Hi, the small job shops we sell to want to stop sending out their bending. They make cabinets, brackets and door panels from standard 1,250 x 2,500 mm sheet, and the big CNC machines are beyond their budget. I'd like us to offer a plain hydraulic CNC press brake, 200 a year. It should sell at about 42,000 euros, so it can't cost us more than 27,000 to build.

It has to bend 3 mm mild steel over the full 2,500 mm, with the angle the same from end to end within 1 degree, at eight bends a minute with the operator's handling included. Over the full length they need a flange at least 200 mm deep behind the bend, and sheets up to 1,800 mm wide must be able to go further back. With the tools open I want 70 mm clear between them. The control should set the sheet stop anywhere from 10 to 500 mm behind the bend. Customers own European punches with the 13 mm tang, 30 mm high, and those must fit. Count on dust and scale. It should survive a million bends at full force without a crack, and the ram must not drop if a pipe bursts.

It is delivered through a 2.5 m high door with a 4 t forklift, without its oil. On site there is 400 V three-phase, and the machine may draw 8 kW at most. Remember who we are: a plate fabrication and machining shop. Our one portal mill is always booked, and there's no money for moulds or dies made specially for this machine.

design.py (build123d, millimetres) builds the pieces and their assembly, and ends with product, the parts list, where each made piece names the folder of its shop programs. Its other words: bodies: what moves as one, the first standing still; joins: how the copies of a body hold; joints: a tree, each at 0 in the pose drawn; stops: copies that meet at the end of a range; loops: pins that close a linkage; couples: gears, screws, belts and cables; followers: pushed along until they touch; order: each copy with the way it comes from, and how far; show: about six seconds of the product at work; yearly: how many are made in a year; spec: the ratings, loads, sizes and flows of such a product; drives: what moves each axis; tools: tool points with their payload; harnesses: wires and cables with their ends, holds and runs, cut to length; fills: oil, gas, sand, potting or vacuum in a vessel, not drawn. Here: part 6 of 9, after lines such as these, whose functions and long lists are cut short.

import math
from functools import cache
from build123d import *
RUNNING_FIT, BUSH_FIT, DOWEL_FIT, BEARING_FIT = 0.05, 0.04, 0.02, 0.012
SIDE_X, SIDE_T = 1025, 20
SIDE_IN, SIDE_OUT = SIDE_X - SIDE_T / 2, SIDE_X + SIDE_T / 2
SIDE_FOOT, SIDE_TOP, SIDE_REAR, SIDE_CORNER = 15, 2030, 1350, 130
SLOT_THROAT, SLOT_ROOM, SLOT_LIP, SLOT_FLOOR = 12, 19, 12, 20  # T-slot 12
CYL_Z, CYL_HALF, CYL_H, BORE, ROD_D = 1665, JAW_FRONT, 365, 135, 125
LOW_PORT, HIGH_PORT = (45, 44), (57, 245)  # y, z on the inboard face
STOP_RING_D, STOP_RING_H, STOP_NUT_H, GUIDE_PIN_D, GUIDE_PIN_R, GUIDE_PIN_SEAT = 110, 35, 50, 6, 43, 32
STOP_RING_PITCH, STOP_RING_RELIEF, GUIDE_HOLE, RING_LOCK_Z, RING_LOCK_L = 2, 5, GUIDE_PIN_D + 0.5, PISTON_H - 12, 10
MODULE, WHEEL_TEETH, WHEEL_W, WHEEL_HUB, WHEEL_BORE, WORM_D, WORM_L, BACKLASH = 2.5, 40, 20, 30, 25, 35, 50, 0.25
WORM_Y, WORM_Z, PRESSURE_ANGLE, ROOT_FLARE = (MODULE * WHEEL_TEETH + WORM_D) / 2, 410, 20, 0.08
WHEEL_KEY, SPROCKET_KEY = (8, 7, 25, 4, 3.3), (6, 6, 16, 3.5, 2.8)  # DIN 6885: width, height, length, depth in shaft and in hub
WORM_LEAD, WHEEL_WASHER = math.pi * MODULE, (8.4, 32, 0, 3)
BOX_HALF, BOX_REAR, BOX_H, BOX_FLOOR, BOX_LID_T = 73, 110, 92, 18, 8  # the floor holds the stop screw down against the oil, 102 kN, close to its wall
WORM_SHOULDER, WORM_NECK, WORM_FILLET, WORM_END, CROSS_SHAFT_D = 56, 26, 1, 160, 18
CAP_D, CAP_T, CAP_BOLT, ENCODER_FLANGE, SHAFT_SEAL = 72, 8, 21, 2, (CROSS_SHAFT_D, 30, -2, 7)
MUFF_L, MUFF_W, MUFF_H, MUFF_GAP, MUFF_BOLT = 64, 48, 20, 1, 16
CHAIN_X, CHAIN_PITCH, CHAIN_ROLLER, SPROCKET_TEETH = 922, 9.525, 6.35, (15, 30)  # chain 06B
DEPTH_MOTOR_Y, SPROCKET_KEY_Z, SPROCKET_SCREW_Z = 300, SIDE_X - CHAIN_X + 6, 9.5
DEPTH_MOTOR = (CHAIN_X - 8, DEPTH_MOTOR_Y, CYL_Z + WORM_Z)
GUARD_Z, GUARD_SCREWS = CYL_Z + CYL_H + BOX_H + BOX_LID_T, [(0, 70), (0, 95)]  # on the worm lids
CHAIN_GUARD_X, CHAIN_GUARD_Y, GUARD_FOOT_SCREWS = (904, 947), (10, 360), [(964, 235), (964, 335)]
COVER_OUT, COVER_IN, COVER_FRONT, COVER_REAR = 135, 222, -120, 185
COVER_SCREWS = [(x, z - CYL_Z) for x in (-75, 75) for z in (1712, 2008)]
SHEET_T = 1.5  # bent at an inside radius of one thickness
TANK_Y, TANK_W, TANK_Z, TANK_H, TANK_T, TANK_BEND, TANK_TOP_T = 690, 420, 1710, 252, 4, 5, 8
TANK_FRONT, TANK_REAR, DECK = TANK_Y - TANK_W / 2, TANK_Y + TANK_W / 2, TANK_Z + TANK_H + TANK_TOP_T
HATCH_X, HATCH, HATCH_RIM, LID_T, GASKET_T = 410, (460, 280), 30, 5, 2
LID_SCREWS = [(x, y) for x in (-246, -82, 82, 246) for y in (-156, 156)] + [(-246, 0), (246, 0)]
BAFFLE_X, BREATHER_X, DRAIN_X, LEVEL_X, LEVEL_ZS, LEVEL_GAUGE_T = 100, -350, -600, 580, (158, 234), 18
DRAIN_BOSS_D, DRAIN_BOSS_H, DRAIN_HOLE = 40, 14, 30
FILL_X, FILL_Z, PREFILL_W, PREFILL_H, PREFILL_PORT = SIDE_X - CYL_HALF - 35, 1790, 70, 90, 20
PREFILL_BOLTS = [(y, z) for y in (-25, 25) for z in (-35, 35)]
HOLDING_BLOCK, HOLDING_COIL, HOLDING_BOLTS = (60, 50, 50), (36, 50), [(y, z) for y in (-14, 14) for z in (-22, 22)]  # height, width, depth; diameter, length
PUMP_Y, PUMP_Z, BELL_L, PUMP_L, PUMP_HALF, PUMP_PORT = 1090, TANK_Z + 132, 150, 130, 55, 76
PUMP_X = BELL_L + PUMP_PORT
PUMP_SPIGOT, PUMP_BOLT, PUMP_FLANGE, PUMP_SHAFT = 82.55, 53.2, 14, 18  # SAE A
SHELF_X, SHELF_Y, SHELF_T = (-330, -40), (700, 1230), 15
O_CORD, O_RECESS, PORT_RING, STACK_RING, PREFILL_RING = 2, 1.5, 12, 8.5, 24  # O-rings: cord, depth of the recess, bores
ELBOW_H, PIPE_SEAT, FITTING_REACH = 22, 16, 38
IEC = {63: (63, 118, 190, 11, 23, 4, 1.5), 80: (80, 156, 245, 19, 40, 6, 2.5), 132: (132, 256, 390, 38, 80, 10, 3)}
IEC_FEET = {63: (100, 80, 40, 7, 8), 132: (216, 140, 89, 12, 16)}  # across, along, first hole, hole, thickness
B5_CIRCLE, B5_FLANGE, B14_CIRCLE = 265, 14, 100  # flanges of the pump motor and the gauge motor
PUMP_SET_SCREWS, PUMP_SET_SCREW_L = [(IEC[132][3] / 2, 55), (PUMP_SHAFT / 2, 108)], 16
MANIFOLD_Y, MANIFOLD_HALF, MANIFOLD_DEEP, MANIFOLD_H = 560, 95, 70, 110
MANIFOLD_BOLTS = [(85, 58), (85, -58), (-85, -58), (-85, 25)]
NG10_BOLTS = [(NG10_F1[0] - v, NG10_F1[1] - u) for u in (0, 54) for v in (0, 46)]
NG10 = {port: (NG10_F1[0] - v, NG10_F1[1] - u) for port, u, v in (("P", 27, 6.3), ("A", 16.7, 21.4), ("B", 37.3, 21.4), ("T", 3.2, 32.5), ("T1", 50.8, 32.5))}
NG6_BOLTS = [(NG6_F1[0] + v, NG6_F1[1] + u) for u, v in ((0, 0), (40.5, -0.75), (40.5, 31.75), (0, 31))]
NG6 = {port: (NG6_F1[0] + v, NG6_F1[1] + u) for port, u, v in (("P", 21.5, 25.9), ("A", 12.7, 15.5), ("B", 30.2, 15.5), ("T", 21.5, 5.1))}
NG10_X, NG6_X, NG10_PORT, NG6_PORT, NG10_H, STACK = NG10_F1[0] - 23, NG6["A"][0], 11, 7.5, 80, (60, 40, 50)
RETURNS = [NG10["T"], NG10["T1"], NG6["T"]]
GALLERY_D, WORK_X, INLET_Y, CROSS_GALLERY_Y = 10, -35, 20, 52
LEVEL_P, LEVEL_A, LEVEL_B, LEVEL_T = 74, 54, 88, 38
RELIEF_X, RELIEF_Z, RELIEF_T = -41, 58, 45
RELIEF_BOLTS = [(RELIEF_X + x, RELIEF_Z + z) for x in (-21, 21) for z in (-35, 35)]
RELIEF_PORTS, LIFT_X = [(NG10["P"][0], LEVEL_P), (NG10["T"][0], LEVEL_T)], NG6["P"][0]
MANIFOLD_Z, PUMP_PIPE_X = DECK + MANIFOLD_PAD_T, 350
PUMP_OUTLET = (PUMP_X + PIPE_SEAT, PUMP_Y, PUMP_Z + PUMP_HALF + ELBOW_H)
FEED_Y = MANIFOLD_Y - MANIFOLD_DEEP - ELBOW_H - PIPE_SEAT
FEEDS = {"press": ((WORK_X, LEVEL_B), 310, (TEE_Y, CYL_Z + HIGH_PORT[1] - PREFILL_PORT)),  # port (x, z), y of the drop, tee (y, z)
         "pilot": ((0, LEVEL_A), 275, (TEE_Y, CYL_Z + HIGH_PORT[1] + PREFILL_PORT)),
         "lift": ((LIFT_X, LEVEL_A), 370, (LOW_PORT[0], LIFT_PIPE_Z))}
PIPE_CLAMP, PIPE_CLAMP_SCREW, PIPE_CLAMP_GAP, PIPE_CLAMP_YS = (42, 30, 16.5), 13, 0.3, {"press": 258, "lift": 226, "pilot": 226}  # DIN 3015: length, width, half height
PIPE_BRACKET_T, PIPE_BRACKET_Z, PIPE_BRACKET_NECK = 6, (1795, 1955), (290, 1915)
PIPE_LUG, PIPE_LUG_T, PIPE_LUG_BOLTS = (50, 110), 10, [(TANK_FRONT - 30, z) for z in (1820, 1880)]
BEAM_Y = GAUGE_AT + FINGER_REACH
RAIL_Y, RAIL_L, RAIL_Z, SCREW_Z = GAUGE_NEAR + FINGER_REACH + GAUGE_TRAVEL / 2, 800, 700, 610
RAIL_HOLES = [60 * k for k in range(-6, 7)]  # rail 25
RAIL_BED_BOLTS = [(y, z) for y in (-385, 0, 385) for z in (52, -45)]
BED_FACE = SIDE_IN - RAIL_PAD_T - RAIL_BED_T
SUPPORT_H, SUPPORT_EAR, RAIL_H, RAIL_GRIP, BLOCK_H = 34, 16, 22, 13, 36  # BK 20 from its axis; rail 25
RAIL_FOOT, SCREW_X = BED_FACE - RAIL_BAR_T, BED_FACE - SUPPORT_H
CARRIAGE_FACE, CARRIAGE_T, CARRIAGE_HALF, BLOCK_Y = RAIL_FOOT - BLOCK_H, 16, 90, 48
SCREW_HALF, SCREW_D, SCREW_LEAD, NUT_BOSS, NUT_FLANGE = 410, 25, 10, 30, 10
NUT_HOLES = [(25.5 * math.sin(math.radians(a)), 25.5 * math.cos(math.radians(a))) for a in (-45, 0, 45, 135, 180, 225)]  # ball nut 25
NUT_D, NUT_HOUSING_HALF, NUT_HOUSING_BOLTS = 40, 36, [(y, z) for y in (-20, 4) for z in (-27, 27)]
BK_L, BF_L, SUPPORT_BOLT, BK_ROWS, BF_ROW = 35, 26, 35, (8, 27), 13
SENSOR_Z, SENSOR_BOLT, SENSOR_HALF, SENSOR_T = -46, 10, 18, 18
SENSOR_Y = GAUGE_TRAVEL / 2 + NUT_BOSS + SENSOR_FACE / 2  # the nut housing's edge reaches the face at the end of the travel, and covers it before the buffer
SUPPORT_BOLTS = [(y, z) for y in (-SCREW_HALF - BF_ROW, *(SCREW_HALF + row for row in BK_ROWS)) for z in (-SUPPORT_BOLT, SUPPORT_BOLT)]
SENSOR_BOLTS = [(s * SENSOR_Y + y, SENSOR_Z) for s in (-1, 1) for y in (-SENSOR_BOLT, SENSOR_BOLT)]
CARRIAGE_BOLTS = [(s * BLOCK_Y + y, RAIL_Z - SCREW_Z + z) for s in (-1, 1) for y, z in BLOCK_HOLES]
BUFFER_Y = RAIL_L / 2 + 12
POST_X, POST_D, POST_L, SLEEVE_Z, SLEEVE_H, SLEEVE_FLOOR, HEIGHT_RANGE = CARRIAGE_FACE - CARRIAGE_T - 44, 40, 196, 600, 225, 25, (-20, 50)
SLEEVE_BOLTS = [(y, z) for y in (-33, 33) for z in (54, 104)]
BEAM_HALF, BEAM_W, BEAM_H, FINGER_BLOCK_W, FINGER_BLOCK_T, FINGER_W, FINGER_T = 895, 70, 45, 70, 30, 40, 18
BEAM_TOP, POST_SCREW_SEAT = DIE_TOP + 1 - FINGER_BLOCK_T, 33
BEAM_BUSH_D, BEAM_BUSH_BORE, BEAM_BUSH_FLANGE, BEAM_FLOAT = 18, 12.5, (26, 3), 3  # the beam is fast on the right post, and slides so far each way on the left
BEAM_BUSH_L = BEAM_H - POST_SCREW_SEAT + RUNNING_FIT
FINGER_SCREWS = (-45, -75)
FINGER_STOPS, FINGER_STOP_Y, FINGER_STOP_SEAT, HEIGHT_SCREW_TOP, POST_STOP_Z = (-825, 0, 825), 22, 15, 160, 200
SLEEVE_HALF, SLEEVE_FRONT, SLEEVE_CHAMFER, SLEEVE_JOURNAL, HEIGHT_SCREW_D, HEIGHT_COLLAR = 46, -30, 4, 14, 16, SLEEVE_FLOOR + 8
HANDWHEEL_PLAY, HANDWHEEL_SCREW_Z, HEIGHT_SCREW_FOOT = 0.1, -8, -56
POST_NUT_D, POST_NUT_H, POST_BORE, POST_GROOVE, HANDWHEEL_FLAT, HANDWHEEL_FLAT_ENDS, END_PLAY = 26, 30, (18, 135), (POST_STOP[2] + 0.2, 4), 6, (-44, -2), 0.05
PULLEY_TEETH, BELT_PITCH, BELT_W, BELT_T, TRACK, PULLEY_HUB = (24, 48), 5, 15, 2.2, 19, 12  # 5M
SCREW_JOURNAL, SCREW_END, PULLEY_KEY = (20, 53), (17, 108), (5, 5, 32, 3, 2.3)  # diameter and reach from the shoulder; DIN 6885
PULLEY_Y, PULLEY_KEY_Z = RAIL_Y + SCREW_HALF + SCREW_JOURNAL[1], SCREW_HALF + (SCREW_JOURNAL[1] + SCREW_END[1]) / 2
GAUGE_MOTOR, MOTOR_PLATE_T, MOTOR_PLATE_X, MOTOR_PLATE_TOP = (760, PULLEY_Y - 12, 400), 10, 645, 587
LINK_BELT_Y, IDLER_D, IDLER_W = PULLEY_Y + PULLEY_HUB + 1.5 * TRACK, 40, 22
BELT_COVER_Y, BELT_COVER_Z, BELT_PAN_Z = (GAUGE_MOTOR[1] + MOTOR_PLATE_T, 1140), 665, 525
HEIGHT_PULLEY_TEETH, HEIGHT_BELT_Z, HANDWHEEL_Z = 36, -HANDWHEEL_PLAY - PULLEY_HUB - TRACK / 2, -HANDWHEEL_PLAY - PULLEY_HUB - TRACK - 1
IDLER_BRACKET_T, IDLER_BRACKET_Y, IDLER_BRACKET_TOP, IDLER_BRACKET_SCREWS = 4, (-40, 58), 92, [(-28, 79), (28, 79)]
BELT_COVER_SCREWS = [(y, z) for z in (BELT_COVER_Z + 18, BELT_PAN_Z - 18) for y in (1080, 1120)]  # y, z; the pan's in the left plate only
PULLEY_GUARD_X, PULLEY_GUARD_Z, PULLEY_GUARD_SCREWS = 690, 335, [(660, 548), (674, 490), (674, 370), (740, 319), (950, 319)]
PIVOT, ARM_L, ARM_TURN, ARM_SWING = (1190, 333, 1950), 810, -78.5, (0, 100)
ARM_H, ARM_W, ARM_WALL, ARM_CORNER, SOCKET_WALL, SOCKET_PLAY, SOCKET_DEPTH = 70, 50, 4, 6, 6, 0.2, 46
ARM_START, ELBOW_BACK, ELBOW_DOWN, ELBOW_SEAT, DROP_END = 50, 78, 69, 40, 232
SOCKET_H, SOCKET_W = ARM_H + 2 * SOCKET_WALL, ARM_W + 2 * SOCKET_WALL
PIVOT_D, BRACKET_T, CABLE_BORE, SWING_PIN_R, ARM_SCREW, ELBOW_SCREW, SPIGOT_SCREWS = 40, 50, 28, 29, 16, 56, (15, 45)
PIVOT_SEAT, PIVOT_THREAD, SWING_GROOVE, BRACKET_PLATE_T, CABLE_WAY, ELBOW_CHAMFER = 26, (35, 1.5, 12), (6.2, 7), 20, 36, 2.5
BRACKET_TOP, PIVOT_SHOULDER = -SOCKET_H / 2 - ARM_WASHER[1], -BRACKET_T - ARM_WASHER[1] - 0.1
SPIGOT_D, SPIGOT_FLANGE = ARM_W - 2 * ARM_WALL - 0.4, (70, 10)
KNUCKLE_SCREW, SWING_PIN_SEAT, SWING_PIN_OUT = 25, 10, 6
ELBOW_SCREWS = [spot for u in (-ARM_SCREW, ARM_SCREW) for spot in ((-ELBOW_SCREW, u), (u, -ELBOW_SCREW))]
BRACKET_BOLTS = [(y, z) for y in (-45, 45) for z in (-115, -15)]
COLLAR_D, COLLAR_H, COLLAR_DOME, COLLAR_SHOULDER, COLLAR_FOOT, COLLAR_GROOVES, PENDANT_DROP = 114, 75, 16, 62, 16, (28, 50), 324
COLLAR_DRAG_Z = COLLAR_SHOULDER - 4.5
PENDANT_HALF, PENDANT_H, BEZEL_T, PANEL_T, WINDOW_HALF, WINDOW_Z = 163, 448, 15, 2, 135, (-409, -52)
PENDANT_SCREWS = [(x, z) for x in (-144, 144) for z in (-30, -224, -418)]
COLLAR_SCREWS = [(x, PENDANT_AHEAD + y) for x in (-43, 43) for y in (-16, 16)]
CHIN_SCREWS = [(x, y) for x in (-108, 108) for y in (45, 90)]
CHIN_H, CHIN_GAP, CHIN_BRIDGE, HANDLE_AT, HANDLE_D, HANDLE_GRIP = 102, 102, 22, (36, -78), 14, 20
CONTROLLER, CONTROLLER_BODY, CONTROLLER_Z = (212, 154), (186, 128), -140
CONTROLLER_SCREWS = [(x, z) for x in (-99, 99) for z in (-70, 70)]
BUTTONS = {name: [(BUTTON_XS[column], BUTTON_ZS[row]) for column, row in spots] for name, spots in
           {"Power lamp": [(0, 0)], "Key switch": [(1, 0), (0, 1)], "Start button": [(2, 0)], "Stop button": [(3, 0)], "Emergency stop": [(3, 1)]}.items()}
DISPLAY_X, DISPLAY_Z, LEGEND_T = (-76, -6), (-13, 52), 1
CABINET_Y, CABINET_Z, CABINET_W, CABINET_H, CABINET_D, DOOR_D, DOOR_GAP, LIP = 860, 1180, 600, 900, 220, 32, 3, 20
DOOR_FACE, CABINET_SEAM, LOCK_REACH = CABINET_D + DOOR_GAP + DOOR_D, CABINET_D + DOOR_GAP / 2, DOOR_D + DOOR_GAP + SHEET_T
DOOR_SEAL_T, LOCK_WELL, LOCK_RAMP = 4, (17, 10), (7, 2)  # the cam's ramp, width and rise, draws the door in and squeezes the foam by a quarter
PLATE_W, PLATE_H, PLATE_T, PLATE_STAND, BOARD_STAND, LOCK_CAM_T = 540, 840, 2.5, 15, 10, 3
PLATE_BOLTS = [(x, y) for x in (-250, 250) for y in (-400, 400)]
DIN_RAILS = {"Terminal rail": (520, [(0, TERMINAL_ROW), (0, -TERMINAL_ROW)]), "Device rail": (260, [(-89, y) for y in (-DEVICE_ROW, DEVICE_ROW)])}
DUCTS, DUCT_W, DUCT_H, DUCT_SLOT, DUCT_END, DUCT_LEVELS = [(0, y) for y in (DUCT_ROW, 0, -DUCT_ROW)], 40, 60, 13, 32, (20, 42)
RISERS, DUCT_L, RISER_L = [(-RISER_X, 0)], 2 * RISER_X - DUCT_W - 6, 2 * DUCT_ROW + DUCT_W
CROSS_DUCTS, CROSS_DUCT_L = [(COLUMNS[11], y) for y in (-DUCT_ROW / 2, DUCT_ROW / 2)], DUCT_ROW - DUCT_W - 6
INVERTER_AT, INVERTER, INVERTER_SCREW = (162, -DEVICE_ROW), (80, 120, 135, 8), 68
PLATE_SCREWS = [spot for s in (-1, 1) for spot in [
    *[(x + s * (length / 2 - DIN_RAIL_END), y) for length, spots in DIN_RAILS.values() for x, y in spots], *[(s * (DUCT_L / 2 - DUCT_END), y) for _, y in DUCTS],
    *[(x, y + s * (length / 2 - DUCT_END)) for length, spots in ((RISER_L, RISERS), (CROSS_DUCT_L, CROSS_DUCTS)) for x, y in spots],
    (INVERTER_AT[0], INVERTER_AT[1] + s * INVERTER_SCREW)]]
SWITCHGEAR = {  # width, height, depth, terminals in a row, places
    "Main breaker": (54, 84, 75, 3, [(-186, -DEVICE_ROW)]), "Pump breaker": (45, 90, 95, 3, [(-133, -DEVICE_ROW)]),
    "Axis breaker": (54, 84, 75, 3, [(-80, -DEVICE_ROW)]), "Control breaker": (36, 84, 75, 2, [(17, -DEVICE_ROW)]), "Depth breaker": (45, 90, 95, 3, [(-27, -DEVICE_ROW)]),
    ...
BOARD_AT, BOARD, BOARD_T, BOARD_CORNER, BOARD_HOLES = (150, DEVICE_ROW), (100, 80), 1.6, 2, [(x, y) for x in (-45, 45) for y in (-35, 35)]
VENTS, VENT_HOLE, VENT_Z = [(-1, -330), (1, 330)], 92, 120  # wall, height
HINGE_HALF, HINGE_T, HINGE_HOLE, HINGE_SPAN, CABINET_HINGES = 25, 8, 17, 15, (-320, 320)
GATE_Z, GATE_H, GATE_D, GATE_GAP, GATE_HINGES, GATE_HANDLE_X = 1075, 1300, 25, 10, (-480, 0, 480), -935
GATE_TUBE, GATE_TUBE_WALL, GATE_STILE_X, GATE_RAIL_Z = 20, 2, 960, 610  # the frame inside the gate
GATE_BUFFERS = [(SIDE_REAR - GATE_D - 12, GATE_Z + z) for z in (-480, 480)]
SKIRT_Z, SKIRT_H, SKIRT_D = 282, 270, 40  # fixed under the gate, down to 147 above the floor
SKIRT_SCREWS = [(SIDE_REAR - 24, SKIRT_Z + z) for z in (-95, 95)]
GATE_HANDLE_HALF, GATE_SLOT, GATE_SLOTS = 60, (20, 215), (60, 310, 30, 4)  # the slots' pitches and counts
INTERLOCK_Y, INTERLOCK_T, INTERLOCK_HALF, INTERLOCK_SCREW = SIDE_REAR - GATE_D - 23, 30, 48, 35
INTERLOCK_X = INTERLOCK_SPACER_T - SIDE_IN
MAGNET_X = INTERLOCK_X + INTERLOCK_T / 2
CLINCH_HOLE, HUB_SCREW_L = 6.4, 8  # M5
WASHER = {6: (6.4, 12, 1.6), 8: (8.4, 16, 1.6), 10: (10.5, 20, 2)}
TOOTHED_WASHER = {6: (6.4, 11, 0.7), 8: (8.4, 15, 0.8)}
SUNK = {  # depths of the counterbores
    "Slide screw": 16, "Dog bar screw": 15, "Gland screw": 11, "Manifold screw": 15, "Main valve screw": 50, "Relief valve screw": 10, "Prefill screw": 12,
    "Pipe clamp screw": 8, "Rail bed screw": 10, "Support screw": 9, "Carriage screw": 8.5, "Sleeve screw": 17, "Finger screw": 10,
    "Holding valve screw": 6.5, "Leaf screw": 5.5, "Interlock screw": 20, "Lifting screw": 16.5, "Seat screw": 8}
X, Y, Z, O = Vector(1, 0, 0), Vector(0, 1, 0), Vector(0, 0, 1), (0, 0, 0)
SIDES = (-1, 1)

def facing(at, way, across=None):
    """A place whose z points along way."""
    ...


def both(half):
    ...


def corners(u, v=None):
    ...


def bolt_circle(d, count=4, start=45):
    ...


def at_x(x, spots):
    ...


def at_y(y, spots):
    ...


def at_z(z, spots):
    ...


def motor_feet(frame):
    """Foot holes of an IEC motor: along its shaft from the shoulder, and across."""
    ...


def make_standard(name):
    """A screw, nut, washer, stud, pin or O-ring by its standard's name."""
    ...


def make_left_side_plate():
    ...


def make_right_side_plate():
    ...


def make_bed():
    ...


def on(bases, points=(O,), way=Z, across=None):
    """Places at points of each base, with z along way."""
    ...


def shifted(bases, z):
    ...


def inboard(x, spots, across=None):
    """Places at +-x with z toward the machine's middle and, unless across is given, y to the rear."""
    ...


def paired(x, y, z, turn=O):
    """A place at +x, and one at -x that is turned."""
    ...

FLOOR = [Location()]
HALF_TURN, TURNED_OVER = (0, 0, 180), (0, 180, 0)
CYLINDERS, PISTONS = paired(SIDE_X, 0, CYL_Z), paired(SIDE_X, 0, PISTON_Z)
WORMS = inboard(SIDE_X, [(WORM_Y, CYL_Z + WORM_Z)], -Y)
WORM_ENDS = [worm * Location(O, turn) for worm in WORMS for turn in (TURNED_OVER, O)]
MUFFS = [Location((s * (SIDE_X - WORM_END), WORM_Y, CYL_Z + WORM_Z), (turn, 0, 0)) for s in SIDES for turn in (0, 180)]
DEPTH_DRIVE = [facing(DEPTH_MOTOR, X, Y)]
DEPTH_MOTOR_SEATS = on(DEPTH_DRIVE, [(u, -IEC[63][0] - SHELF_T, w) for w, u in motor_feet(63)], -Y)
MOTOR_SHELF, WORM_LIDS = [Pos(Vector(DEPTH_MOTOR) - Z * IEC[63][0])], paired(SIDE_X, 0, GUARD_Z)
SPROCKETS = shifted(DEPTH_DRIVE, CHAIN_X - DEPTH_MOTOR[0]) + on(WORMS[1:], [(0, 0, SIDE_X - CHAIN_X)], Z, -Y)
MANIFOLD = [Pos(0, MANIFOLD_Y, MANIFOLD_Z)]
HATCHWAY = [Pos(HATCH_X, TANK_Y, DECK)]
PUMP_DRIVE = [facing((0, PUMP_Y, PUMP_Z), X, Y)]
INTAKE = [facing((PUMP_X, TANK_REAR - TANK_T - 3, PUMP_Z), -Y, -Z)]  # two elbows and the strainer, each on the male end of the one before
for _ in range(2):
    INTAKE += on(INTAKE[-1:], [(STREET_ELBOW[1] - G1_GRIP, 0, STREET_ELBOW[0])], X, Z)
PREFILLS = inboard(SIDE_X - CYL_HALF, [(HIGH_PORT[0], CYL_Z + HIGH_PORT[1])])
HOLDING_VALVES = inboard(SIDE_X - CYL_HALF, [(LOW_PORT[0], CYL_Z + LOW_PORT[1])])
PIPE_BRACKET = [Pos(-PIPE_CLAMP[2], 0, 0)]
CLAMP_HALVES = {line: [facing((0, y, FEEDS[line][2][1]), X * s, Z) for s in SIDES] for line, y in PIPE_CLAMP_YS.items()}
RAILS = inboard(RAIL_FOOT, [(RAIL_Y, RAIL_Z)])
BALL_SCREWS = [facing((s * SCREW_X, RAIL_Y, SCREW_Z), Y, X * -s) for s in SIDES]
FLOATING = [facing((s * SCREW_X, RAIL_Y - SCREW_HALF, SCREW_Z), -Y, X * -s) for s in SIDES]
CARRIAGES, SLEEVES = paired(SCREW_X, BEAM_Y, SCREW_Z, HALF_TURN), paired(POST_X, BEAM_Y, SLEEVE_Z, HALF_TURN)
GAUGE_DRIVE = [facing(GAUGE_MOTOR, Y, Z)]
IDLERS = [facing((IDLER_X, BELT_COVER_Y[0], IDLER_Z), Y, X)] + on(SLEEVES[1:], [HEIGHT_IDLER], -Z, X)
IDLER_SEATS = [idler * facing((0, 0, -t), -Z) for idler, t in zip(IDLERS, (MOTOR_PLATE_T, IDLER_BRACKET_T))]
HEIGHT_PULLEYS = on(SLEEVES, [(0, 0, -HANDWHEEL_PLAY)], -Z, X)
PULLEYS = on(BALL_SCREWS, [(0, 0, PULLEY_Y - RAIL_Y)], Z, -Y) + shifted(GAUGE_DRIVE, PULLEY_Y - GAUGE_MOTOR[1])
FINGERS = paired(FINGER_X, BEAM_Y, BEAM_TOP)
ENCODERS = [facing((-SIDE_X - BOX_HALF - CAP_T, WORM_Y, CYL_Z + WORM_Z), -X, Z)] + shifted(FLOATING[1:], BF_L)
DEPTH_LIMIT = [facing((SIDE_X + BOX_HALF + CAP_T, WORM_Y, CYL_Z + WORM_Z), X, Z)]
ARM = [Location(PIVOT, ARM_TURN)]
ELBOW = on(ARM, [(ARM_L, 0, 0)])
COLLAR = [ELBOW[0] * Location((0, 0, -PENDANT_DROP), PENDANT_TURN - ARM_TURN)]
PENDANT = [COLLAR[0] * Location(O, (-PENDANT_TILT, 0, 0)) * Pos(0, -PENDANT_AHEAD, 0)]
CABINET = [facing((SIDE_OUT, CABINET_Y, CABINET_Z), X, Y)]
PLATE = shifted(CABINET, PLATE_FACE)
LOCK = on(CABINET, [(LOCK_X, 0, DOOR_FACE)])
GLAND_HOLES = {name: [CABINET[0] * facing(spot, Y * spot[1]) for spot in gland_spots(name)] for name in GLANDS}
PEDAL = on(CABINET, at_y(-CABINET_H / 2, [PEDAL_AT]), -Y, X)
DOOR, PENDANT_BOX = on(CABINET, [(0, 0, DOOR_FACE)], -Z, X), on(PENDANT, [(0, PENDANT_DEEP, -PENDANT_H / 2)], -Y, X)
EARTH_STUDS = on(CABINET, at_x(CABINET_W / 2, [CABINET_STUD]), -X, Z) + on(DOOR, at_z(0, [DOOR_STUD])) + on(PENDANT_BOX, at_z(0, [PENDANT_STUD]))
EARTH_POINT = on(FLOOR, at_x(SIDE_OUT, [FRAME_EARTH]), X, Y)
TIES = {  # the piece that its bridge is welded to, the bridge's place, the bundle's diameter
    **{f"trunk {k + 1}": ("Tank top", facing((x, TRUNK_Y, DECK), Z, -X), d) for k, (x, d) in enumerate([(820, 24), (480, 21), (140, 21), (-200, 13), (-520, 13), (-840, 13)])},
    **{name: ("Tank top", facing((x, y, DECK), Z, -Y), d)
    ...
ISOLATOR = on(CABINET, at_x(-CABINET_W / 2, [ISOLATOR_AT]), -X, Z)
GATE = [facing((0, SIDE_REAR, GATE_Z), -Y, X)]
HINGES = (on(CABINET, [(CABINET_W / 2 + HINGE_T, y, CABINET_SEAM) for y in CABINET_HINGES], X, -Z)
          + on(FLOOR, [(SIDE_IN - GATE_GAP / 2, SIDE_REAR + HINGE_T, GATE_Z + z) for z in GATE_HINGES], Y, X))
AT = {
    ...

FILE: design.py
    "Wheel bolt": shifted(CYLINDERS, WORM_Z + WHEEL_HUB / 2 + WHEEL_WASHER[3]),
    "Worm bearing inner": shifted(WORM_ENDS, WORM_SHOULDER),
    "Worm bearing outer": shifted(WORM_ENDS, WORM_SHOULDER),
    "Bearing cap": shifted(WORM_ENDS, BOX_HALF),
    "Shaft seal": shifted(WORM_ENDS, BOX_HALF),
    "Cap screw": [place for end, more in zip(WORM_ENDS, 2 * [ENCODER_FLANGE, 0]) for place in on([end], at_z(BOX_HALF + CAP_T + more, corners(CAP_BOLT)))],
    "Cross shaft": [facing((0, WORM_Y, CYL_Z + WORM_Z), X)],
    "Coupling half": MUFFS,
    "Coupling screw": on(MUFFS, [(x, MUFF_BOLT, MUFF_H) for x in both(MUFF_BOLT)]),
    "Motor sprocket": SPROCKETS[:1],
    "Worm sprocket": SPROCKETS[1:],
    "Sprocket key": on(WORMS[1:], [(CROSS_SHAFT_D / 2 - SPROCKET_KEY[3], 0, SPROCKET_KEY_Z)]),
    "Sprocket screw": [place * facing((d / 2 + HUB_SCREW_L, 0, SPROCKET_SCREW_Z), X) for place, d in zip(SPROCKETS, (IEC[63][3], CROSS_SHAFT_D))],
    "Chain": [facing((CHAIN_X, WORM_Y, CYL_Z + WORM_Z), X, Y)],
    "Depth motor case": DEPTH_DRIVE,
    "Depth motor shaft": DEPTH_DRIVE,
    "Depth motor washer": DEPTH_MOTOR_SEATS,
    "Depth motor bolt": shifted(DEPTH_MOTOR_SEATS, WASHER[6][2]),
    "Depth motor nut": on(DEPTH_DRIVE, [(u, IEC_FEET[63][4] - IEC[63][0], w) for w, u in motor_feet(63)], Y),
    "Encoder case": ENCODERS,
    "Encoder hub": ENCODERS,
    "Depth switch case": DEPTH_LIMIT,
    "Depth switch hub": DEPTH_LIMIT,
    "Chain guard": MOTOR_SHELF,
    "Guard foot": MOTOR_SHELF,
    "Left coupling guard": WORM_LIDS[:1],
    "Right coupling guard": WORM_LIDS[1:],
    "Guard screw": on(WORM_LIDS, at_z(SHEET_T, GUARD_SCREWS)) + on(FLOOR, at_z(DEPTH_MOTOR[2] - IEC[63][0] + SHEET_T, GUARD_FOOT_SCREWS)),
    # Tank and power unit
    "Tank trough": [Pos(0, TANK_Y, TANK_Z)],
    "Tank top": [Pos(0, TANK_Y, DECK)],
    "Baffle": [Pos(BAFFLE_X, TANK_Y, TANK_Z + TANK_T)],
    "Return tube": [Pos(x, MANIFOLD_Y + y, DECK - TANK_TOP_T) for x, y in RETURNS],
    "Manifold pad": [Pos(0, MANIFOLD_Y, DECK)],
    "Lid gasket": HATCHWAY,
    "Tank lid": shifted(HATCHWAY, GASKET_T),
    "Lid bolt": on(HATCHWAY, at_z(GASKET_T + LID_T, LID_SCREWS)),
    "Pump shelf": [Pos(0, PUMP_Y, TANK_Z)],
    "Shelf rib": [Pos(x, PUMP_Y, TANK_Z - SHELF_T) for x in (SHELF_X[0] + 20, SHELF_X[1] - 20)],
    "Motor shelf": MOTOR_SHELF,
    "Fill union": on(FLOOR, [(x, TANK_FRONT, FILL_Z) for x in both(FILL_X)], -Y),
    "Tank union": on(FLOOR, [(PUMP_X, TANK_REAR, PUMP_Z)], Y),
    "Suction elbow": INTAKE[:2],
    "Strainer": INTAKE[2:],
    "Breather": [Pos(BREATHER_X, TANK_Y, DECK)],
    "Drain boss": [facing((DRAIN_X, TANK_Y, TANK_Z), -Z)],
    "Drain plug": [facing((DRAIN_X, TANK_Y, TANK_Z - DRAIN_BOSS_H), -Z)],
    "Level gauge": [Pos(LEVEL_X, TANK_REAR, TANK_Z + LEVEL_ZS[0])],
    "Level gauge bolt": [facing((LEVEL_X, TANK_REAR + LEVEL_GAUGE_T, TANK_Z + z), Y, Z * -s) for z, s in zip(LEVEL_ZS, SIDES)],
    "Level gauge nut": on(FLOOR, [(LEVEL_X, TANK_REAR - TANK_T, TANK_Z + z) for z in LEVEL_ZS], -Y),
    "Pump motor case": PUMP_DRIVE,
    "Pump motor shaft": PUMP_DRIVE,
    "Pump motor bolt": on(PUMP_DRIVE, [(u, IEC_FEET[132][4] - IEC[132][0], w) for w, u in motor_feet(132)], Y),
    "Bell housing": PUMP_DRIVE,
    "Bell bolt": on(PUMP_DRIVE, at_z(-B5_FLANGE, bolt_circle(B5_CIRCLE)), -Z),
    "Pump coupling": PUMP_DRIVE,
    "Pump coupling screw": on(PUMP_DRIVE, [(r + PUMP_SET_SCREW_L, 0, z) for r, z in PUMP_SET_SCREWS], X),
    "Pump case": shifted(PUMP_DRIVE, BELL_L),
    "Pump shaft": shifted(PUMP_DRIVE, BELL_L),
    "Pump bolt": on(PUMP_DRIVE, [(x, 0, BELL_L + PUMP_FLANGE) for x in both(PUMP_BOLT)]),
    "Manifold": MANIFOLD,
    "Manifold screw": on(MANIFOLD, at_z(MANIFOLD_H - SUNK["Manifold screw"], MANIFOLD_BOLTS)),
    "Port plug": on(MANIFOLD, [(-MANIFOLD_HALF, CROSS_GALLERY_Y, LEVEL_A)], -X) + on(MANIFOLD, [(WORK_X, -MANIFOLD_DEEP, LEVEL_A)], -Y),
    "Return ring": on(MANIFOLD, at_z(-O_RECESS / 2, RETURNS)),
    "Main valve ring": on(MANIFOLD, at_z(MANIFOLD_H + O_RECESS / 2, NG10.values())),
    "Stack ring": on(MANIFOLD, [(x, y, MANIFOLD_H + sum(STACK[:k]) + O_RECESS / 2) for k in range(len(STACK)) for x, y in NG6.values()]),
    "Relief ring": on(MANIFOLD, at_y(MANIFOLD_DEEP + O_RECESS / 2, RELIEF_PORTS), Y),
    "Prefill ring": shifted(PREFILLS, O_RECESS / 2),
    "Level gauge ring": on(FLOOR, [(LEVEL_X, TANK_REAR + y, TANK_Z + z) for y in (O_RECESS / 2, LEVEL_GAUGE_T - O_RECESS / 2) for z in LEVEL_ZS], Y),
    "Main valve": shifted(MANIFOLD, MANIFOLD_H),
    "Main valve screw": on(MANIFOLD, at_z(MANIFOLD_H + NG10_H - SUNK["Main valve screw"], NG10_BOLTS)),
    "Overload valve": shifted(MANIFOLD, MANIFOLD_H),
    "Throttle valve": shifted(MANIFOLD, MANIFOLD_H + STACK[0]),
    "Approach valve": shifted(MANIFOLD, MANIFOLD_H + sum(STACK[:2])),
    "Stack stud": on(MANIFOLD, at_z(MANIFOLD_H + sum(STACK) + 5, NG6_BOLTS)),
    "Stack nut": on(MANIFOLD, at_z(MANIFOLD_H + sum(STACK), NG6_BOLTS)),
    "Relief valve": on(MANIFOLD, [(0, MANIFOLD_DEEP, 0)]),
    "Relief valve screw": on(MANIFOLD, at_y(MANIFOLD_DEEP + RELIEF_T - SUNK["Relief valve screw"], RELIEF_BOLTS), Y),
    "Counterbalance valve": on(MANIFOLD, [(LIFT_X, MANIFOLD_DEEP, LEVEL_A)], Y),
    "Pressure gauge": on(MANIFOLD, [(-MANIFOLD_HALF, CROSS_GALLERY_Y, LEVEL_P)], -X),
    "Check union": on(MANIFOLD, [(MANIFOLD_HALF, INLET_Y, LEVEL_P)], X),
    "Pump elbow": [Pos(PUMP_X, PUMP_Y, PUMP_Z + PUMP_HALF)],
    "Union": on(MANIFOLD, at_y(-MANIFOLD_DEEP, [FEEDS["press"][0], FEEDS["lift"][0]]), -Y),
    "Pilot union": on(MANIFOLD, at_y(-MANIFOLD_DEEP, [FEEDS["pilot"][0]]), -Y),
    "Elbow": inboard(SIDE_X - CYL_HALF - PREFILL_W, [(HIGH_PORT[0], FEEDS["press"][2][1])], Y) + inboard(SIDE_X - CYL_HALF - HOLDING_BLOCK[2], [(LOW_PORT[0], CYL_Z + LOW_PORT[1])], Z),
    "Pilot elbow": inboard(SIDE_X - CYL_HALF - PREFILL_W, [(HIGH_PORT[0], FEEDS["pilot"][2][1])], Y),
    "Tee": [Pos(0, *FEEDS[line][2]) for line in ("press", "lift")],
    "Pilot tee": [Pos(0, *FEEDS["pilot"][2])],
    "Prefill valve": PREFILLS,
    "Prefill screw": on(PREFILLS, [(z, y, PREFILL_W - SUNK["Prefill screw"]) for y, z in PREFILL_BOLTS]),
    "Holding valve": HOLDING_VALVES,
    "Holding valve ring": shifted(HOLDING_VALVES, O_RECESS / 2),
    "Holding valve screw": on(HOLDING_VALVES, [(z, y, HOLDING_BLOCK[2] - SUNK["Holding valve screw"]) for y, z in HOLDING_BOLTS]),
    **{f"{line.capitalize()} pipe": paired(PIPE_SEAT, *tee_at, HALF_TURN if line == "lift" else TURNED_OVER) for line, (_, _, tee_at) in FEEDS.items()},
    **{f"{line.capitalize()} feed": [Pos(x, FEED_Y, MANIFOLD_Z + z)] for line, ((x, z), _, _) in FEEDS.items()},
    "Pump pipe": [Pos(PUMP_OUTLET)],
    "Fill pipe": paired(FILL_X, TANK_FRONT - PIPE_SEAT, FILL_Z),
    "Suction pipe": [facing((PUMP_X, TANK_REAR + PIPE_SEAT, PUMP_Z), Y)],
    "Pipe lug": PIPE_BRACKET,
    "Pipe bracket": PIPE_BRACKET,
    "Pipe bracket bolt": on(PIPE_BRACKET, at_x(-PIPE_BRACKET_T, PIPE_LUG_BOLTS), -X),
    "Pipe clamp": CLAMP_HALVES["press"] + CLAMP_HALVES["lift"],
    "Pilot clamp": CLAMP_HALVES["pilot"],
    "Pipe clamp screw": on([cap for _, cap in CLAMP_HALVES.values()], [(x, 0, PIPE_CLAMP[2] - SUNK["Pipe clamp screw"]) for x in both(PIPE_CLAMP_SCREW)]),
    # Back gauge
    "Left rail bed": [Pos(-BED_FACE, RAIL_Y, SCREW_Z)],
    "Right rail bed": [Pos(BED_FACE, RAIL_Y, SCREW_Z)],
    "Rail bed screw": inboard(BED_FACE + SUNK["Rail bed screw"], [(RAIL_Y + y, SCREW_Z + z) for y, z in RAIL_BED_BOLTS]),
    "Rail bar": RAILS,
    "Rail": RAILS,
    "Rail screw": on(RAILS, [(0, y, RAIL_GRIP) for y in RAIL_HOLES]),
    "Rail block": inboard(RAIL_FOOT, [(BEAM_Y + y, RAIL_Z) for y in both(BLOCK_Y)], Z),
    "Gauge buffer": on(RAILS, [(0, y, 0) for y in both(BUFFER_Y)]),
    "Buffer screw": on(RAILS, [(0, y, RAIL_GRIP) for y in both(BUFFER_Y)]) + on(FLOOR, at_x(RAIL_GRIP - SIDE_IN, GATE_BUFFERS), X),
    "Ball screw": BALL_SCREWS,
    "Ball nut": on(CARRIAGES, [(0, NUT_BOSS, 0)], Y, X),
    "Ball nut screw": on(CARRIAGES, at_y(NUT_BOSS + NUT_FLANGE, NUT_HOLES), Y),
    "Fixed support": shifted(BALL_SCREWS, SCREW_HALF),
    "Floating support": FLOATING,
    "Support screw": inboard(SCREW_X - SUPPORT_EAR + SUNK["Support screw"], [(RAIL_Y + y, SCREW_Z + z) for y, z in SUPPORT_BOLTS]),
    "Screw locknut": shifted(BALL_SCREWS, SCREW_HALF + BK_L),
    "Screw pulley": PULLEYS[:2],
    "Pulley key": on(BALL_SCREWS, [(SCREW_END[0] / 2 - PULLEY_KEY[3], 0, PULLEY_KEY_Z)]),
    "Motor pulley": PULLEYS[2:],
    "Pulley screw": [place * facing((d / 2 + HUB_SCREW_L, 0, PULLEY_HUB / 2), X) for place, d in zip(PULLEYS, (SCREW_END[0], SCREW_END[0], IEC[80][3]))],
    "Link belt": [facing((-SCREW_X, LINK_BELT_Y, SCREW_Z), Y, X)],
    "Motor belt": [facing((GAUGE_MOTOR[0], PULLEY_Y + PULLEY_HUB + TRACK / 2, GAUGE_MOTOR[2]), Y, (SCREW_X - GAUGE_MOTOR[0], 0, SCREW_Z - GAUGE_MOTOR[2]))],
    "Gauge motor case": GAUGE_DRIVE,
    "Gauge motor shaft": GAUGE_DRIVE,
    "Gauge motor washer": on(GAUGE_DRIVE, at_z(MOTOR_PLATE_T, bolt_circle(B14_CIRCLE))),

    "Gauge motor bolt": on(GAUGE_DRIVE, at_z(MOTOR_PLATE_T + WASHER[6][2], bolt_circle(B14_CIRCLE))),
    "Motor plate": [facing(GAUGE_MOTOR, Y, -X)],
    "Idler stud": IDLERS,
    "Idler roller": IDLERS,
    "Idler washer": IDLER_SEATS,
    "Idler nut": shifted(IDLER_SEATS, WASHER[10][2]),
    "Encoder screw": on(ENCODERS[1:], at_z(ENCODER_FLANGE, corners(CAP_BOLT))),
    "Carriage": CARRIAGES,
    "Carriage screw": on(CARRIAGES, at_x(CARRIAGE_FACE - SCREW_X - CARRIAGE_T + SUNK["Carriage screw"], CARRIAGE_BOLTS), -X),
    "Nut housing": CARRIAGES,
    "Nut housing screw": on(CARRIAGES, at_x(CARRIAGE_FACE - SCREW_X - CARRIAGE_T + SUNK["Carriage screw"], NUT_HOUSING_BOLTS), -X),
    "Post sleeve": SLEEVES,
    "Sleeve screw": on(SLEEVES, at_x(SLEEVE_FRONT + SUNK["Sleeve screw"], SLEEVE_BOLTS), -X),
    "Height screw": SLEEVES,
    "Height pulley": HEIGHT_PULLEYS,
    "Height belt": [Pos(-POST_X, BEAM_Y, SLEEVE_Z + HEIGHT_BELT_Z)],
    "Idler bracket": SLEEVES[1:],
    "Idler bracket screw": on(SLEEVES[1:], at_x(SLEEVE_FRONT - IDLER_BRACKET_T, IDLER_BRACKET_SCREWS), -X),
    "Handwheel": shifted(SLEEVES, HANDWHEEL_Z),
    "Handwheel screw": on(SLEEVES, [(HANDWHEEL_FLAT + HUB_SCREW_L, 0, z) for z in (-HANDWHEEL_PLAY - PULLEY_HUB / 2, HANDWHEEL_Z + HANDWHEEL_SCREW_Z)], X),
    "Post": paired(POST_X, BEAM_Y, BEAM_TOP - BEAM_H, HALF_TURN),
    "Post nut": paired(POST_X, BEAM_Y, BEAM_TOP - BEAM_H - POST_L),
    "Post stop": on(SLEEVES, [(POST_GROOVE[1] - 0.5 - POST_D / 2, 0, POST_STOP_Z)], -X),
    "Post stop nut": on(SLEEVES, [(SLEEVE_FRONT, 0, POST_STOP_Z)], -X),
    "Post screw": [Pos(-POST_X, BEAM_Y, BEAM_TOP - BEAM_H + BEAM_BUSH_L + BEAM_BUSH_FLANGE[1]), Pos(POST_X, BEAM_Y, BEAM_TOP - POST_SCREW_SEAT)],
    "Beam bush": [Pos(-POST_X, BEAM_Y, BEAM_TOP - BEAM_H)],
    "Gauge beam": [Pos(0, BEAM_Y, BEAM_TOP)],
    "Finger stop": [Pos(x, BEAM_Y + FINGER_STOP_Y, BEAM_TOP - FINGER_STOP_SEAT) for x in FINGER_STOPS],
    "Finger block": FINGERS,
    "Finger": shifted(FINGERS, FINGER_BLOCK_T),
    "Finger screw": on(FINGERS, [(0, y, FINGER_BLOCK_T + FINGER_T - SUNK["Finger screw"]) for y in FINGER_SCREWS]),
    "Finger bolt": shifted(FINGERS, -SLOT_LIP),
    "Clamp lever": shifted(FINGERS, FINGER_BLOCK_T),
    "Gauge sensor": inboard(BED_FACE, [(RAIL_Y + y, SCREW_Z + SENSOR_Z) for y in both(SENSOR_Y)])[2:],
    "Sensor screw": inboard(BED_FACE - SENSOR_T, [(RAIL_Y + y, SCREW_Z + z) for y, z in SENSOR_BOLTS])[len(SENSOR_BOLTS):],
    # Covers
    "Left cover": CYLINDERS[:1],
    "Right cover": CYLINDERS[1:],
    "Cover spacer": on(CYLINDERS, at_y(-CYL_HALF, COVER_SCREWS), -Y),
    "Cover screw": on(CYLINDERS, at_y(COVER_FRONT, COVER_SCREWS), -Y),
    "Belt cover": [Pos(0, 0, BELT_COVER_Z)],
    "Belt pan": [Pos(0, 0, BELT_PAN_Z)],
    "Pulley guard": [Pos(0, BELT_COVER_Y[0], 0)],
    "Pulley guard screw": on(FLOOR, at_y(BELT_COVER_Y[0] + SHEET_T, PULLEY_GUARD_SCREWS), Y),
    "Belt cover screw": inboard(SIDE_IN - SHEET_T, BELT_COVER_SCREWS)[:-2],
    # Pendant
    "Arm bracket": [Pos(PIVOT)],
    "Bracket plate": [Pos(PIVOT)],
    "Bracket screw": on([Pos(PIVOT)], at_x(SIDE_OUT - PIVOT[0] + BRACKET_PLATE_T, BRACKET_BOLTS), X),
    "Arm knuckle": ARM,
    "Arm pivot": shifted(ARM, -SOCKET_H / 2),
    "Pivot nut": shifted(ARM, PIVOT_SHOULDER - SOCKET_H / 2),
    "Arm bush": shifted(ARM, BRACKET_TOP) + on(ARM, [(0, 0, BRACKET_TOP - BRACKET_T)], -Z),
    "Arm washer": shifted(ARM, BRACKET_TOP),
    "Drag screw": (on([Pos(PIVOT)], [((PIVOT_D - RUNNING_FIT) / 2, 0, BRACKET_TOP - BRACKET_T / 2)], X)
                   + on(COLLAR, [(0, SPIGOT_FLANGE[0] / 2, COLLAR_DRAG_Z)], Y)),
    "Swing pin": on(ARM, [(SWING_PIN_R, 0, -SOCKET_H / 2 - SWING_PIN_OUT)]) + on(COLLAR, [(0, -SWING_PIN_R, COLLAR_SHOULDER - SWING_PIN_OUT)]),
    "Arm tube": on(ARM, [(ARM_START, 0, 0)], X, -Z),
    "Arm elbow": ELBOW,
    "Drop tube": shifted(ELBOW, -DROP_END),
    "Swivel spigot": shifted(ELBOW, -DROP_END),
    "Arm screw": on(ARM, [(ARM_START + KNUCKLE_SCREW, SOCKET_W / 2, z) for z in both(ARM_SCREW)], Y) + on(ELBOW, at_y(SOCKET_W / 2, ELBOW_SCREWS), Y),
    "Spigot screw": on(ELBOW, [(0, ARM_W / 2, z - DROP_END) for z in SPIGOT_SCREWS], Y),
    "Swivel collar": COLLAR,
    "Collar screw": on(PENDANT, at_z(-SHEET_T, COLLAR_SCREWS), -Z),
    "Pendant box": PENDANT_BOX,
    "Pendant bezel": PENDANT,
    "Pendant panel": PENDANT,
    "Pendant screw": on(PENDANT, at_y(BEZEL_T + PANEL_T + SHEET_T, PENDANT_SCREWS), Y),
    "Pendant foot": shifted(PENDANT, -PENDANT_H),
    "Pendant foot screw": on(PENDANT, at_z(SHEET_T - PENDANT_H, CHIN_SCREWS)),
    "Pendant handle": on(PENDANT, [(0, HANDLE_AT[0], HANDLE_AT[1] - PENDANT_H)]),
    "Handle screw": [PENDANT[0] * facing((s * (CHIN_GAP + HANDLE_GRIP), HANDLE_AT[0], HANDLE_AT[1] - PENDANT_H), X * s) for s in SIDES],
    "Controller": on(PENDANT, [(0, BEZEL_T, CONTROLLER_Z)]),
    "Controller display": on(PENDANT, [(0, BEZEL_T, CONTROLLER_Z)]),
    "Controller screw": on(PENDANT, [(x, BEZEL_T + PANEL_T, CONTROLLER_Z + z) for x, z in CONTROLLER_SCREWS], Y),
    **{name: on(PENDANT, at_y(BEZEL_T - LEGEND_T, spots), -Y, X) for name, spots in BUTTONS.items()},
    "Legend plate": on(PENDANT, at_y(BEZEL_T, [spot for name, spots in BUTTONS.items() for spot in spots if name != "Emergency stop"]), -Y, X),
    "Stop legend": on(PENDANT, at_y(BEZEL_T, BUTTONS["Emergency stop"]), -Y),
    "Button nut": on(PENDANT, at_y(BEZEL_T + PANEL_T, [spot for spots in BUTTONS.values() for spot in spots]), Y) + on(LOCK, [(0, 0, -SHEET_T)], -Z),
    # Cabinet and rear gate
    "Cabinet": CABINET,
    "Cabinet roof": CABINET,
    "Cabinet floor": CABINET,
    "Plate spacer": on(CABINET, at_z(SHEET_T, PLATE_BOLTS)),
    "Mounting plate": PLATE,
    "Cabinet bolt": on(PLATE, at_z(0, PLATE_BOLTS)),
    **{name: on(PLATE, at_z(0, spots)) for name, (_, spots) in DIN_RAILS.items()},
    "Wire duct": on(PLATE, at_z(0, DUCTS)),
    "Duct cover": on(PLATE, at_z(DUCT_H, DUCTS)),
    "Riser duct": on(PLATE, at_z(0, RISERS), Z, Y),
    "Riser cover": on(PLATE, at_z(DUCT_H, RISERS), Z, Y),
    "Cross duct": on(PLATE, at_z(0, CROSS_DUCTS), Z, Y),
    "Cross duct cover": on(PLATE, at_z(DUCT_H, CROSS_DUCTS), Z, Y),
    "Inverter": on(PLATE, at_z(0, [INVERTER_AT])),
    "Plate screw": on(PLATE, at_z(1, PLATE_SCREWS)),
    **{name: on(PLATE, at_z(0, sizes[4])) for name, sizes in SWITCHGEAR.items()},
    "Board standoff": on(on(PLATE, at_z(-PLATE_T, [BOARD_AT])), at_z(0, BOARD_HOLES)),
    "Relay board": on(PLATE, at_z(BOARD_STAND - PLATE_T, [BOARD_AT])),
    "Board screw": on(on(PLATE, at_z(BOARD_STAND + BOARD_T - PLATE_T, [BOARD_AT])), at_z(0, BOARD_HOLES)),
    **GLAND_HOLES,
    "Pedal socket": PEDAL,
    "Small gland nut": on(GLAND_HOLES["Signal gland"], [(0, 0, -SHEET_T)], -Z),
    "Gland nut": on(GLAND_HOLES["Motor gland"] + PEDAL, [(0, 0, -SHEET_T)], -Z),
    "Large gland nut": on(GLAND_HOLES["Mains gland"] + GLAND_HOLES["Pendant gland"], [(0, 0, -SHEET_T)], -Z),
    "Filter vent": [CABINET[0] * facing((s * CABINET_W / 2, y, VENT_Z), X * s, Z * -s) for s, y in VENTS],
    "Earth stud": EARTH_STUDS,
    "Earth lock washer": shifted(EARTH_STUDS, SHEET_T),
    "Earth washer": shifted(EARTH_STUDS, SHEET_T + TOOTHED_WASHER[6][2]),
    "Earth nut": shifted(EARTH_STUDS, SHEET_T + TOOTHED_WASHER[6][2] + WASHER[6][2]),
    "Frame lock washer": EARTH_POINT,
    "Frame earth washer": shifted(EARTH_POINT, TOOTHED_WASHER[8][2]),
    "Frame earth bolt": shifted(EARTH_POINT, TOOTHED_WASHER[8][2] + WASHER[8][2]),
    "Tie bridge": [place for _, place, _ in TIES.values()],
    "Isolator": ISOLATOR,
    "Isolator handle": ISOLATOR,
    "Cabinet door": DOOR,
    "Door end": DOOR + on(DOOR, across=-X),
    "Door seal": shifted(CABINET, CABINET_D + DOOR_GAP - DOOR_SEAL_T),
    "Lock barrel": LOCK,
    "Lock spindle": LOCK,
    "Lock cam": shifted(LOCK, -LOCK_REACH),
    "Cam bolt": on(LOCK, [(0, 0, -LOCK_REACH - LOCK_CAM_T)], -Z),
    "Fixed leaf": HINGES,
    "Moving leaf": HINGES,
    "Fixed leaf screw": on(HINGES, [(HINGE_HOLE, y, -SUNK["Leaf screw"]) for y in both(HINGE_SPAN)]),
    "Fixed leaf nut": on(HINGES[:2], [(HINGE_HOLE, y, -HINGE_T - SHEET_T) for y in both(HINGE_SPAN)], -Z),
    "Moving leaf screw": on(HINGES, [(-HINGE_HOLE, y, -SUNK["Leaf screw"]) for y in both(HINGE_SPAN)]),
    "Moving leaf nut": on(HINGES, [(-HINGE_HOLE, y, -HINGE_T - SHEET_T) for y in both(HINGE_SPAN)], -Z),
    "Rear gate": GATE,
    "Gate rail": on(GATE, [(0, y, SHEET_T + GATE_TUBE / 2) for y in both(GATE_RAIL_Z)], X, Y),
    "Gate stile": on(GATE, [(x, 0, SHEET_T + GATE_TUBE / 2) for x in both(GATE_STILE_X)], Y, X),
    "Gate buffer": on(FLOOR, at_x(-SIDE_IN, GATE_BUFFERS), X),
    "Rear skirt": [facing((0, SIDE_REAR, SKIRT_Z), -Y, X)],
    "Skirt screw": inboard(SIDE_IN - SHEET_T, SKIRT_SCREWS),
    "Gate handle": on(GATE, [(GATE_HANDLE_X, 0, 0)], -Z, X),
    "Gate handle screw": on(GATE, [(GATE_HANDLE_X, y, SHEET_T) for y in both(GATE_HANDLE_HALF)]),
    "Gate magnet": on(GATE, [(MAGNET_X, 0, SHEET_T)]),
    "Gate magnet screw": on(GATE, [(MAGNET_X, y, 0) for y in both(INTERLOCK_SCREW)], -Z),
    "Interlock spacer": [Pos(-SIDE_IN, INTERLOCK_Y, GATE_Z)],
    "Gate interlock": [Pos(INTERLOCK_X, INTERLOCK_Y, GATE_Z)],
    "Interlock screw": on(FLOOR, [(INTERLOCK_X + INTERLOCK_T - SUNK["Interlock screw"], INTERLOCK_Y, GATE_Z + z) for z in both(INTERLOCK_SCREW)], X),
}
# A standard part with several uses is one line of the parts list; its copies are numbered through, use by use
COPIES = {name: [f"{name}-{k + 1}" for k in range(len(places))] for name, places in AT.items()}
for name, uses in {"Grease nipple": "Keeper nipple, Pin nipple, Worm nipple", "Port ring": "Holding valve ring, Return ring, Main valve ring, Relief ring",
                   "Leaf screw": "Moving leaf screw, Fixed leaf screw", "Leaf nut": "Moving leaf nut, Fixed leaf nut"}.items():
    AT[name] = []
    for use in uses.split(", "):
        COPIES[use] = [f"{name}-{len(AT[name]) + k + 1}" for k in range(len(AT[use]))]
        AT[name] += AT.pop(use)

STANDARD = {
    "Gib nut": "ISO4035 M10", "Holding valve screw": "ISO4762 M6x55", "Idler bracket screw": "ISO4762 M6x16",
    "Skirt screw": "ISO7380 M6x12",
    "Levelling screw": "ISO4017 M20x140", "Slide screw": "ISO4762 M12x50", "Keeper screw": "ISO4762 M16x130", "Wiper screw": "ISO7380 M5x16",
    "Keeper wiper screw": "ISO7380 M5x16", "Dog bar screw": "ISO4762 M8x60", "Dog screw": "ISO4762 M5x12", "Switch screw": "ISO4762 M5x50",
    "Wedge screw": "ISO4762 M8x20", "Holder screw": "ISO4762 M10x25", "Jaw screw": "ISO4762 M10x40", "Locator bolt": "ISO4017 M10x35",
    "Table washer": "ISO7089 M10", "Table nut": "ISO4032 M10", "Housing screw": "ISO4762 M16x60", "Lug bolt": "ISO4017 M16x45",
    "Pin keeper bolt": "ISO4017 M6x16", "Key screw": "ISO4762 M8x25", "Cylinder screw": "ISO4762 M20x55", "Gland screw": "ISO4762 M16x40",
    "Guide pin": f"ISO2338 {GUIDE_PIN_D}x200", "Ring lock screw": f"ISO4026 M8x{RING_LOCK_L}", "Lifting screw": "ISO4762 M16x35",
    "Seat screw": "ISO4762 M10x25", "Worm box screw": "ISO4762 M12x120", "Wheel bolt": "ISO4017 M8x20", "Cap screw": "ISO4762 M5x20",
    "Coupling screw": "ISO4762 M6x35", "Sprocket screw": f"ISO4026 M5x{HUB_SCREW_L}", "Depth motor washer": "ISO7089 M6", "Depth motor bolt": "ISO4017 M6x35",
    "Depth motor nut": "ISO4032 M6", "Guard screw": "ISO7380 M6x8", "Lid bolt": "ISO4017 M8x16",
    "Level gauge nut": "ISO4032 M10", "Pump motor bolt": "ISO4017 M10x30", "Bell bolt": "ISO4017 M12x30", "Pump coupling screw": f"ISO4026 M8x{PUMP_SET_SCREW_L}",
    "Pump bolt": "ISO4017 M10x30", "Manifold screw": "ISO4762 M8x110", "Main valve screw": "ISO4762 M6x40", "Stack stud": "ROD M5x165", "Stack nut": "ISO4032 M5",
    "Relief valve screw": "ISO4762 M8x45", "Prefill screw": "ISO4762 M8x70", "Pipe bracket bolt": "ISO4017 M8x16", "Pipe clamp screw": "ISO4762 M6x35",
    "Rail bed screw": "ISO4762 M10x35", "Rail screw": "ISO4762 M6x25", "Buffer screw": "ISO4762 M6x25", "Ball nut screw": "ISO4762 M6x20",
    "Support screw": "ISO4762 M8x55", "Pulley screw": f"ISO4026 M5x{HUB_SCREW_L}", "Gauge motor washer": "ISO7089 M6", "Gauge motor bolt": "ISO4017 M6x20",
    "Idler washer": "ISO7089 M10", "Idler nut": "ISO4032 M10", "Encoder screw": "ISO4762 M5x10", "Carriage screw": "ISO4762 M8x20",
    "Nut housing screw": "ISO4762 M8x20", "Sleeve screw": "ISO4762 M8x70", "Handwheel screw": f"ISO4026 M5x{HUB_SCREW_L}", "Post stop nut": "ISO4035 M8",
    "Post screw": "ISO4762 M12x35", "Finger stop": "ISO2338 8x30", "Finger screw": "ISO4762 M10x25", "Sensor screw": "ISO4762 M4x25",
    "Cover screw": "ISO7380 M8x40", "Belt cover screw": "ISO7380 M6x12", "Pulley guard screw": "ISO7380 M6x10", "Bracket screw": "ISO4762 M12x35",
    "Swing pin": f"ISO2338 6x{SWING_PIN_SEAT + SWING_PIN_OUT}", "Arm screw": "ISO7380 M5x12", "Spigot screw": "ISO7380 M6x10", "Collar screw": "ISO4762 M6x16",
    "Pendant screw": "ISO7380 M5x12", "Pendant foot screw": "ISO4762 M6x16", "Handle screw": "ISO4762 M6x30", "Controller screw": "ISO4762 M4x8",
    "Cabinet bolt": "ISO4017 M8x30", "Plate screw": "ISO7380 M4x8", "Board standoff": f"STANDOFF M3x{BOARD_STAND}", "Board screw": "ISO7380 M3x6",
    "Earth stud": "STUD M6x16", "Earth washer": "ISO7089 M6", "Earth nut": "ISO4032 M6", "Frame earth washer": "ISO7089 M8", "Frame earth bolt": "ISO4017 M8x12",
    "Cam bolt": "ISO4017 M6x12", "Leaf screw": "ISO4762 M5x10", "Leaf nut": "CLINCH M5",
    "Gate handle screw": "ISO4762 M6x16", "Gate magnet screw": "ISO7380 M5x12", "Interlock screw": "ISO4762 M5x35",
    **{f"{name} ring": f"ORING {bore}x{O_CORD}" for name, bore in {"Port": PORT_RING, "Level gauge": PORT_RING, "Stack": STACK_RING, "Prefill": PREFILL_RING}.items()},
}


def copies(name, piece=None):
    """A piece at each of its places; a standard part needs only its name."""
    return [place * (make_standard(STANDARD[name]) if piece is None else piece) for place in AT[name]]


if __name__ == "__main__":
    assembly = Compound(children=[
        *copies("Left side plate", make_left_side_plate()),  # Left side plate
        *copies("Right side plate", make_right_side_plate()),  # Right side plate
        *copies("Bed", make_bed()),  # Bed
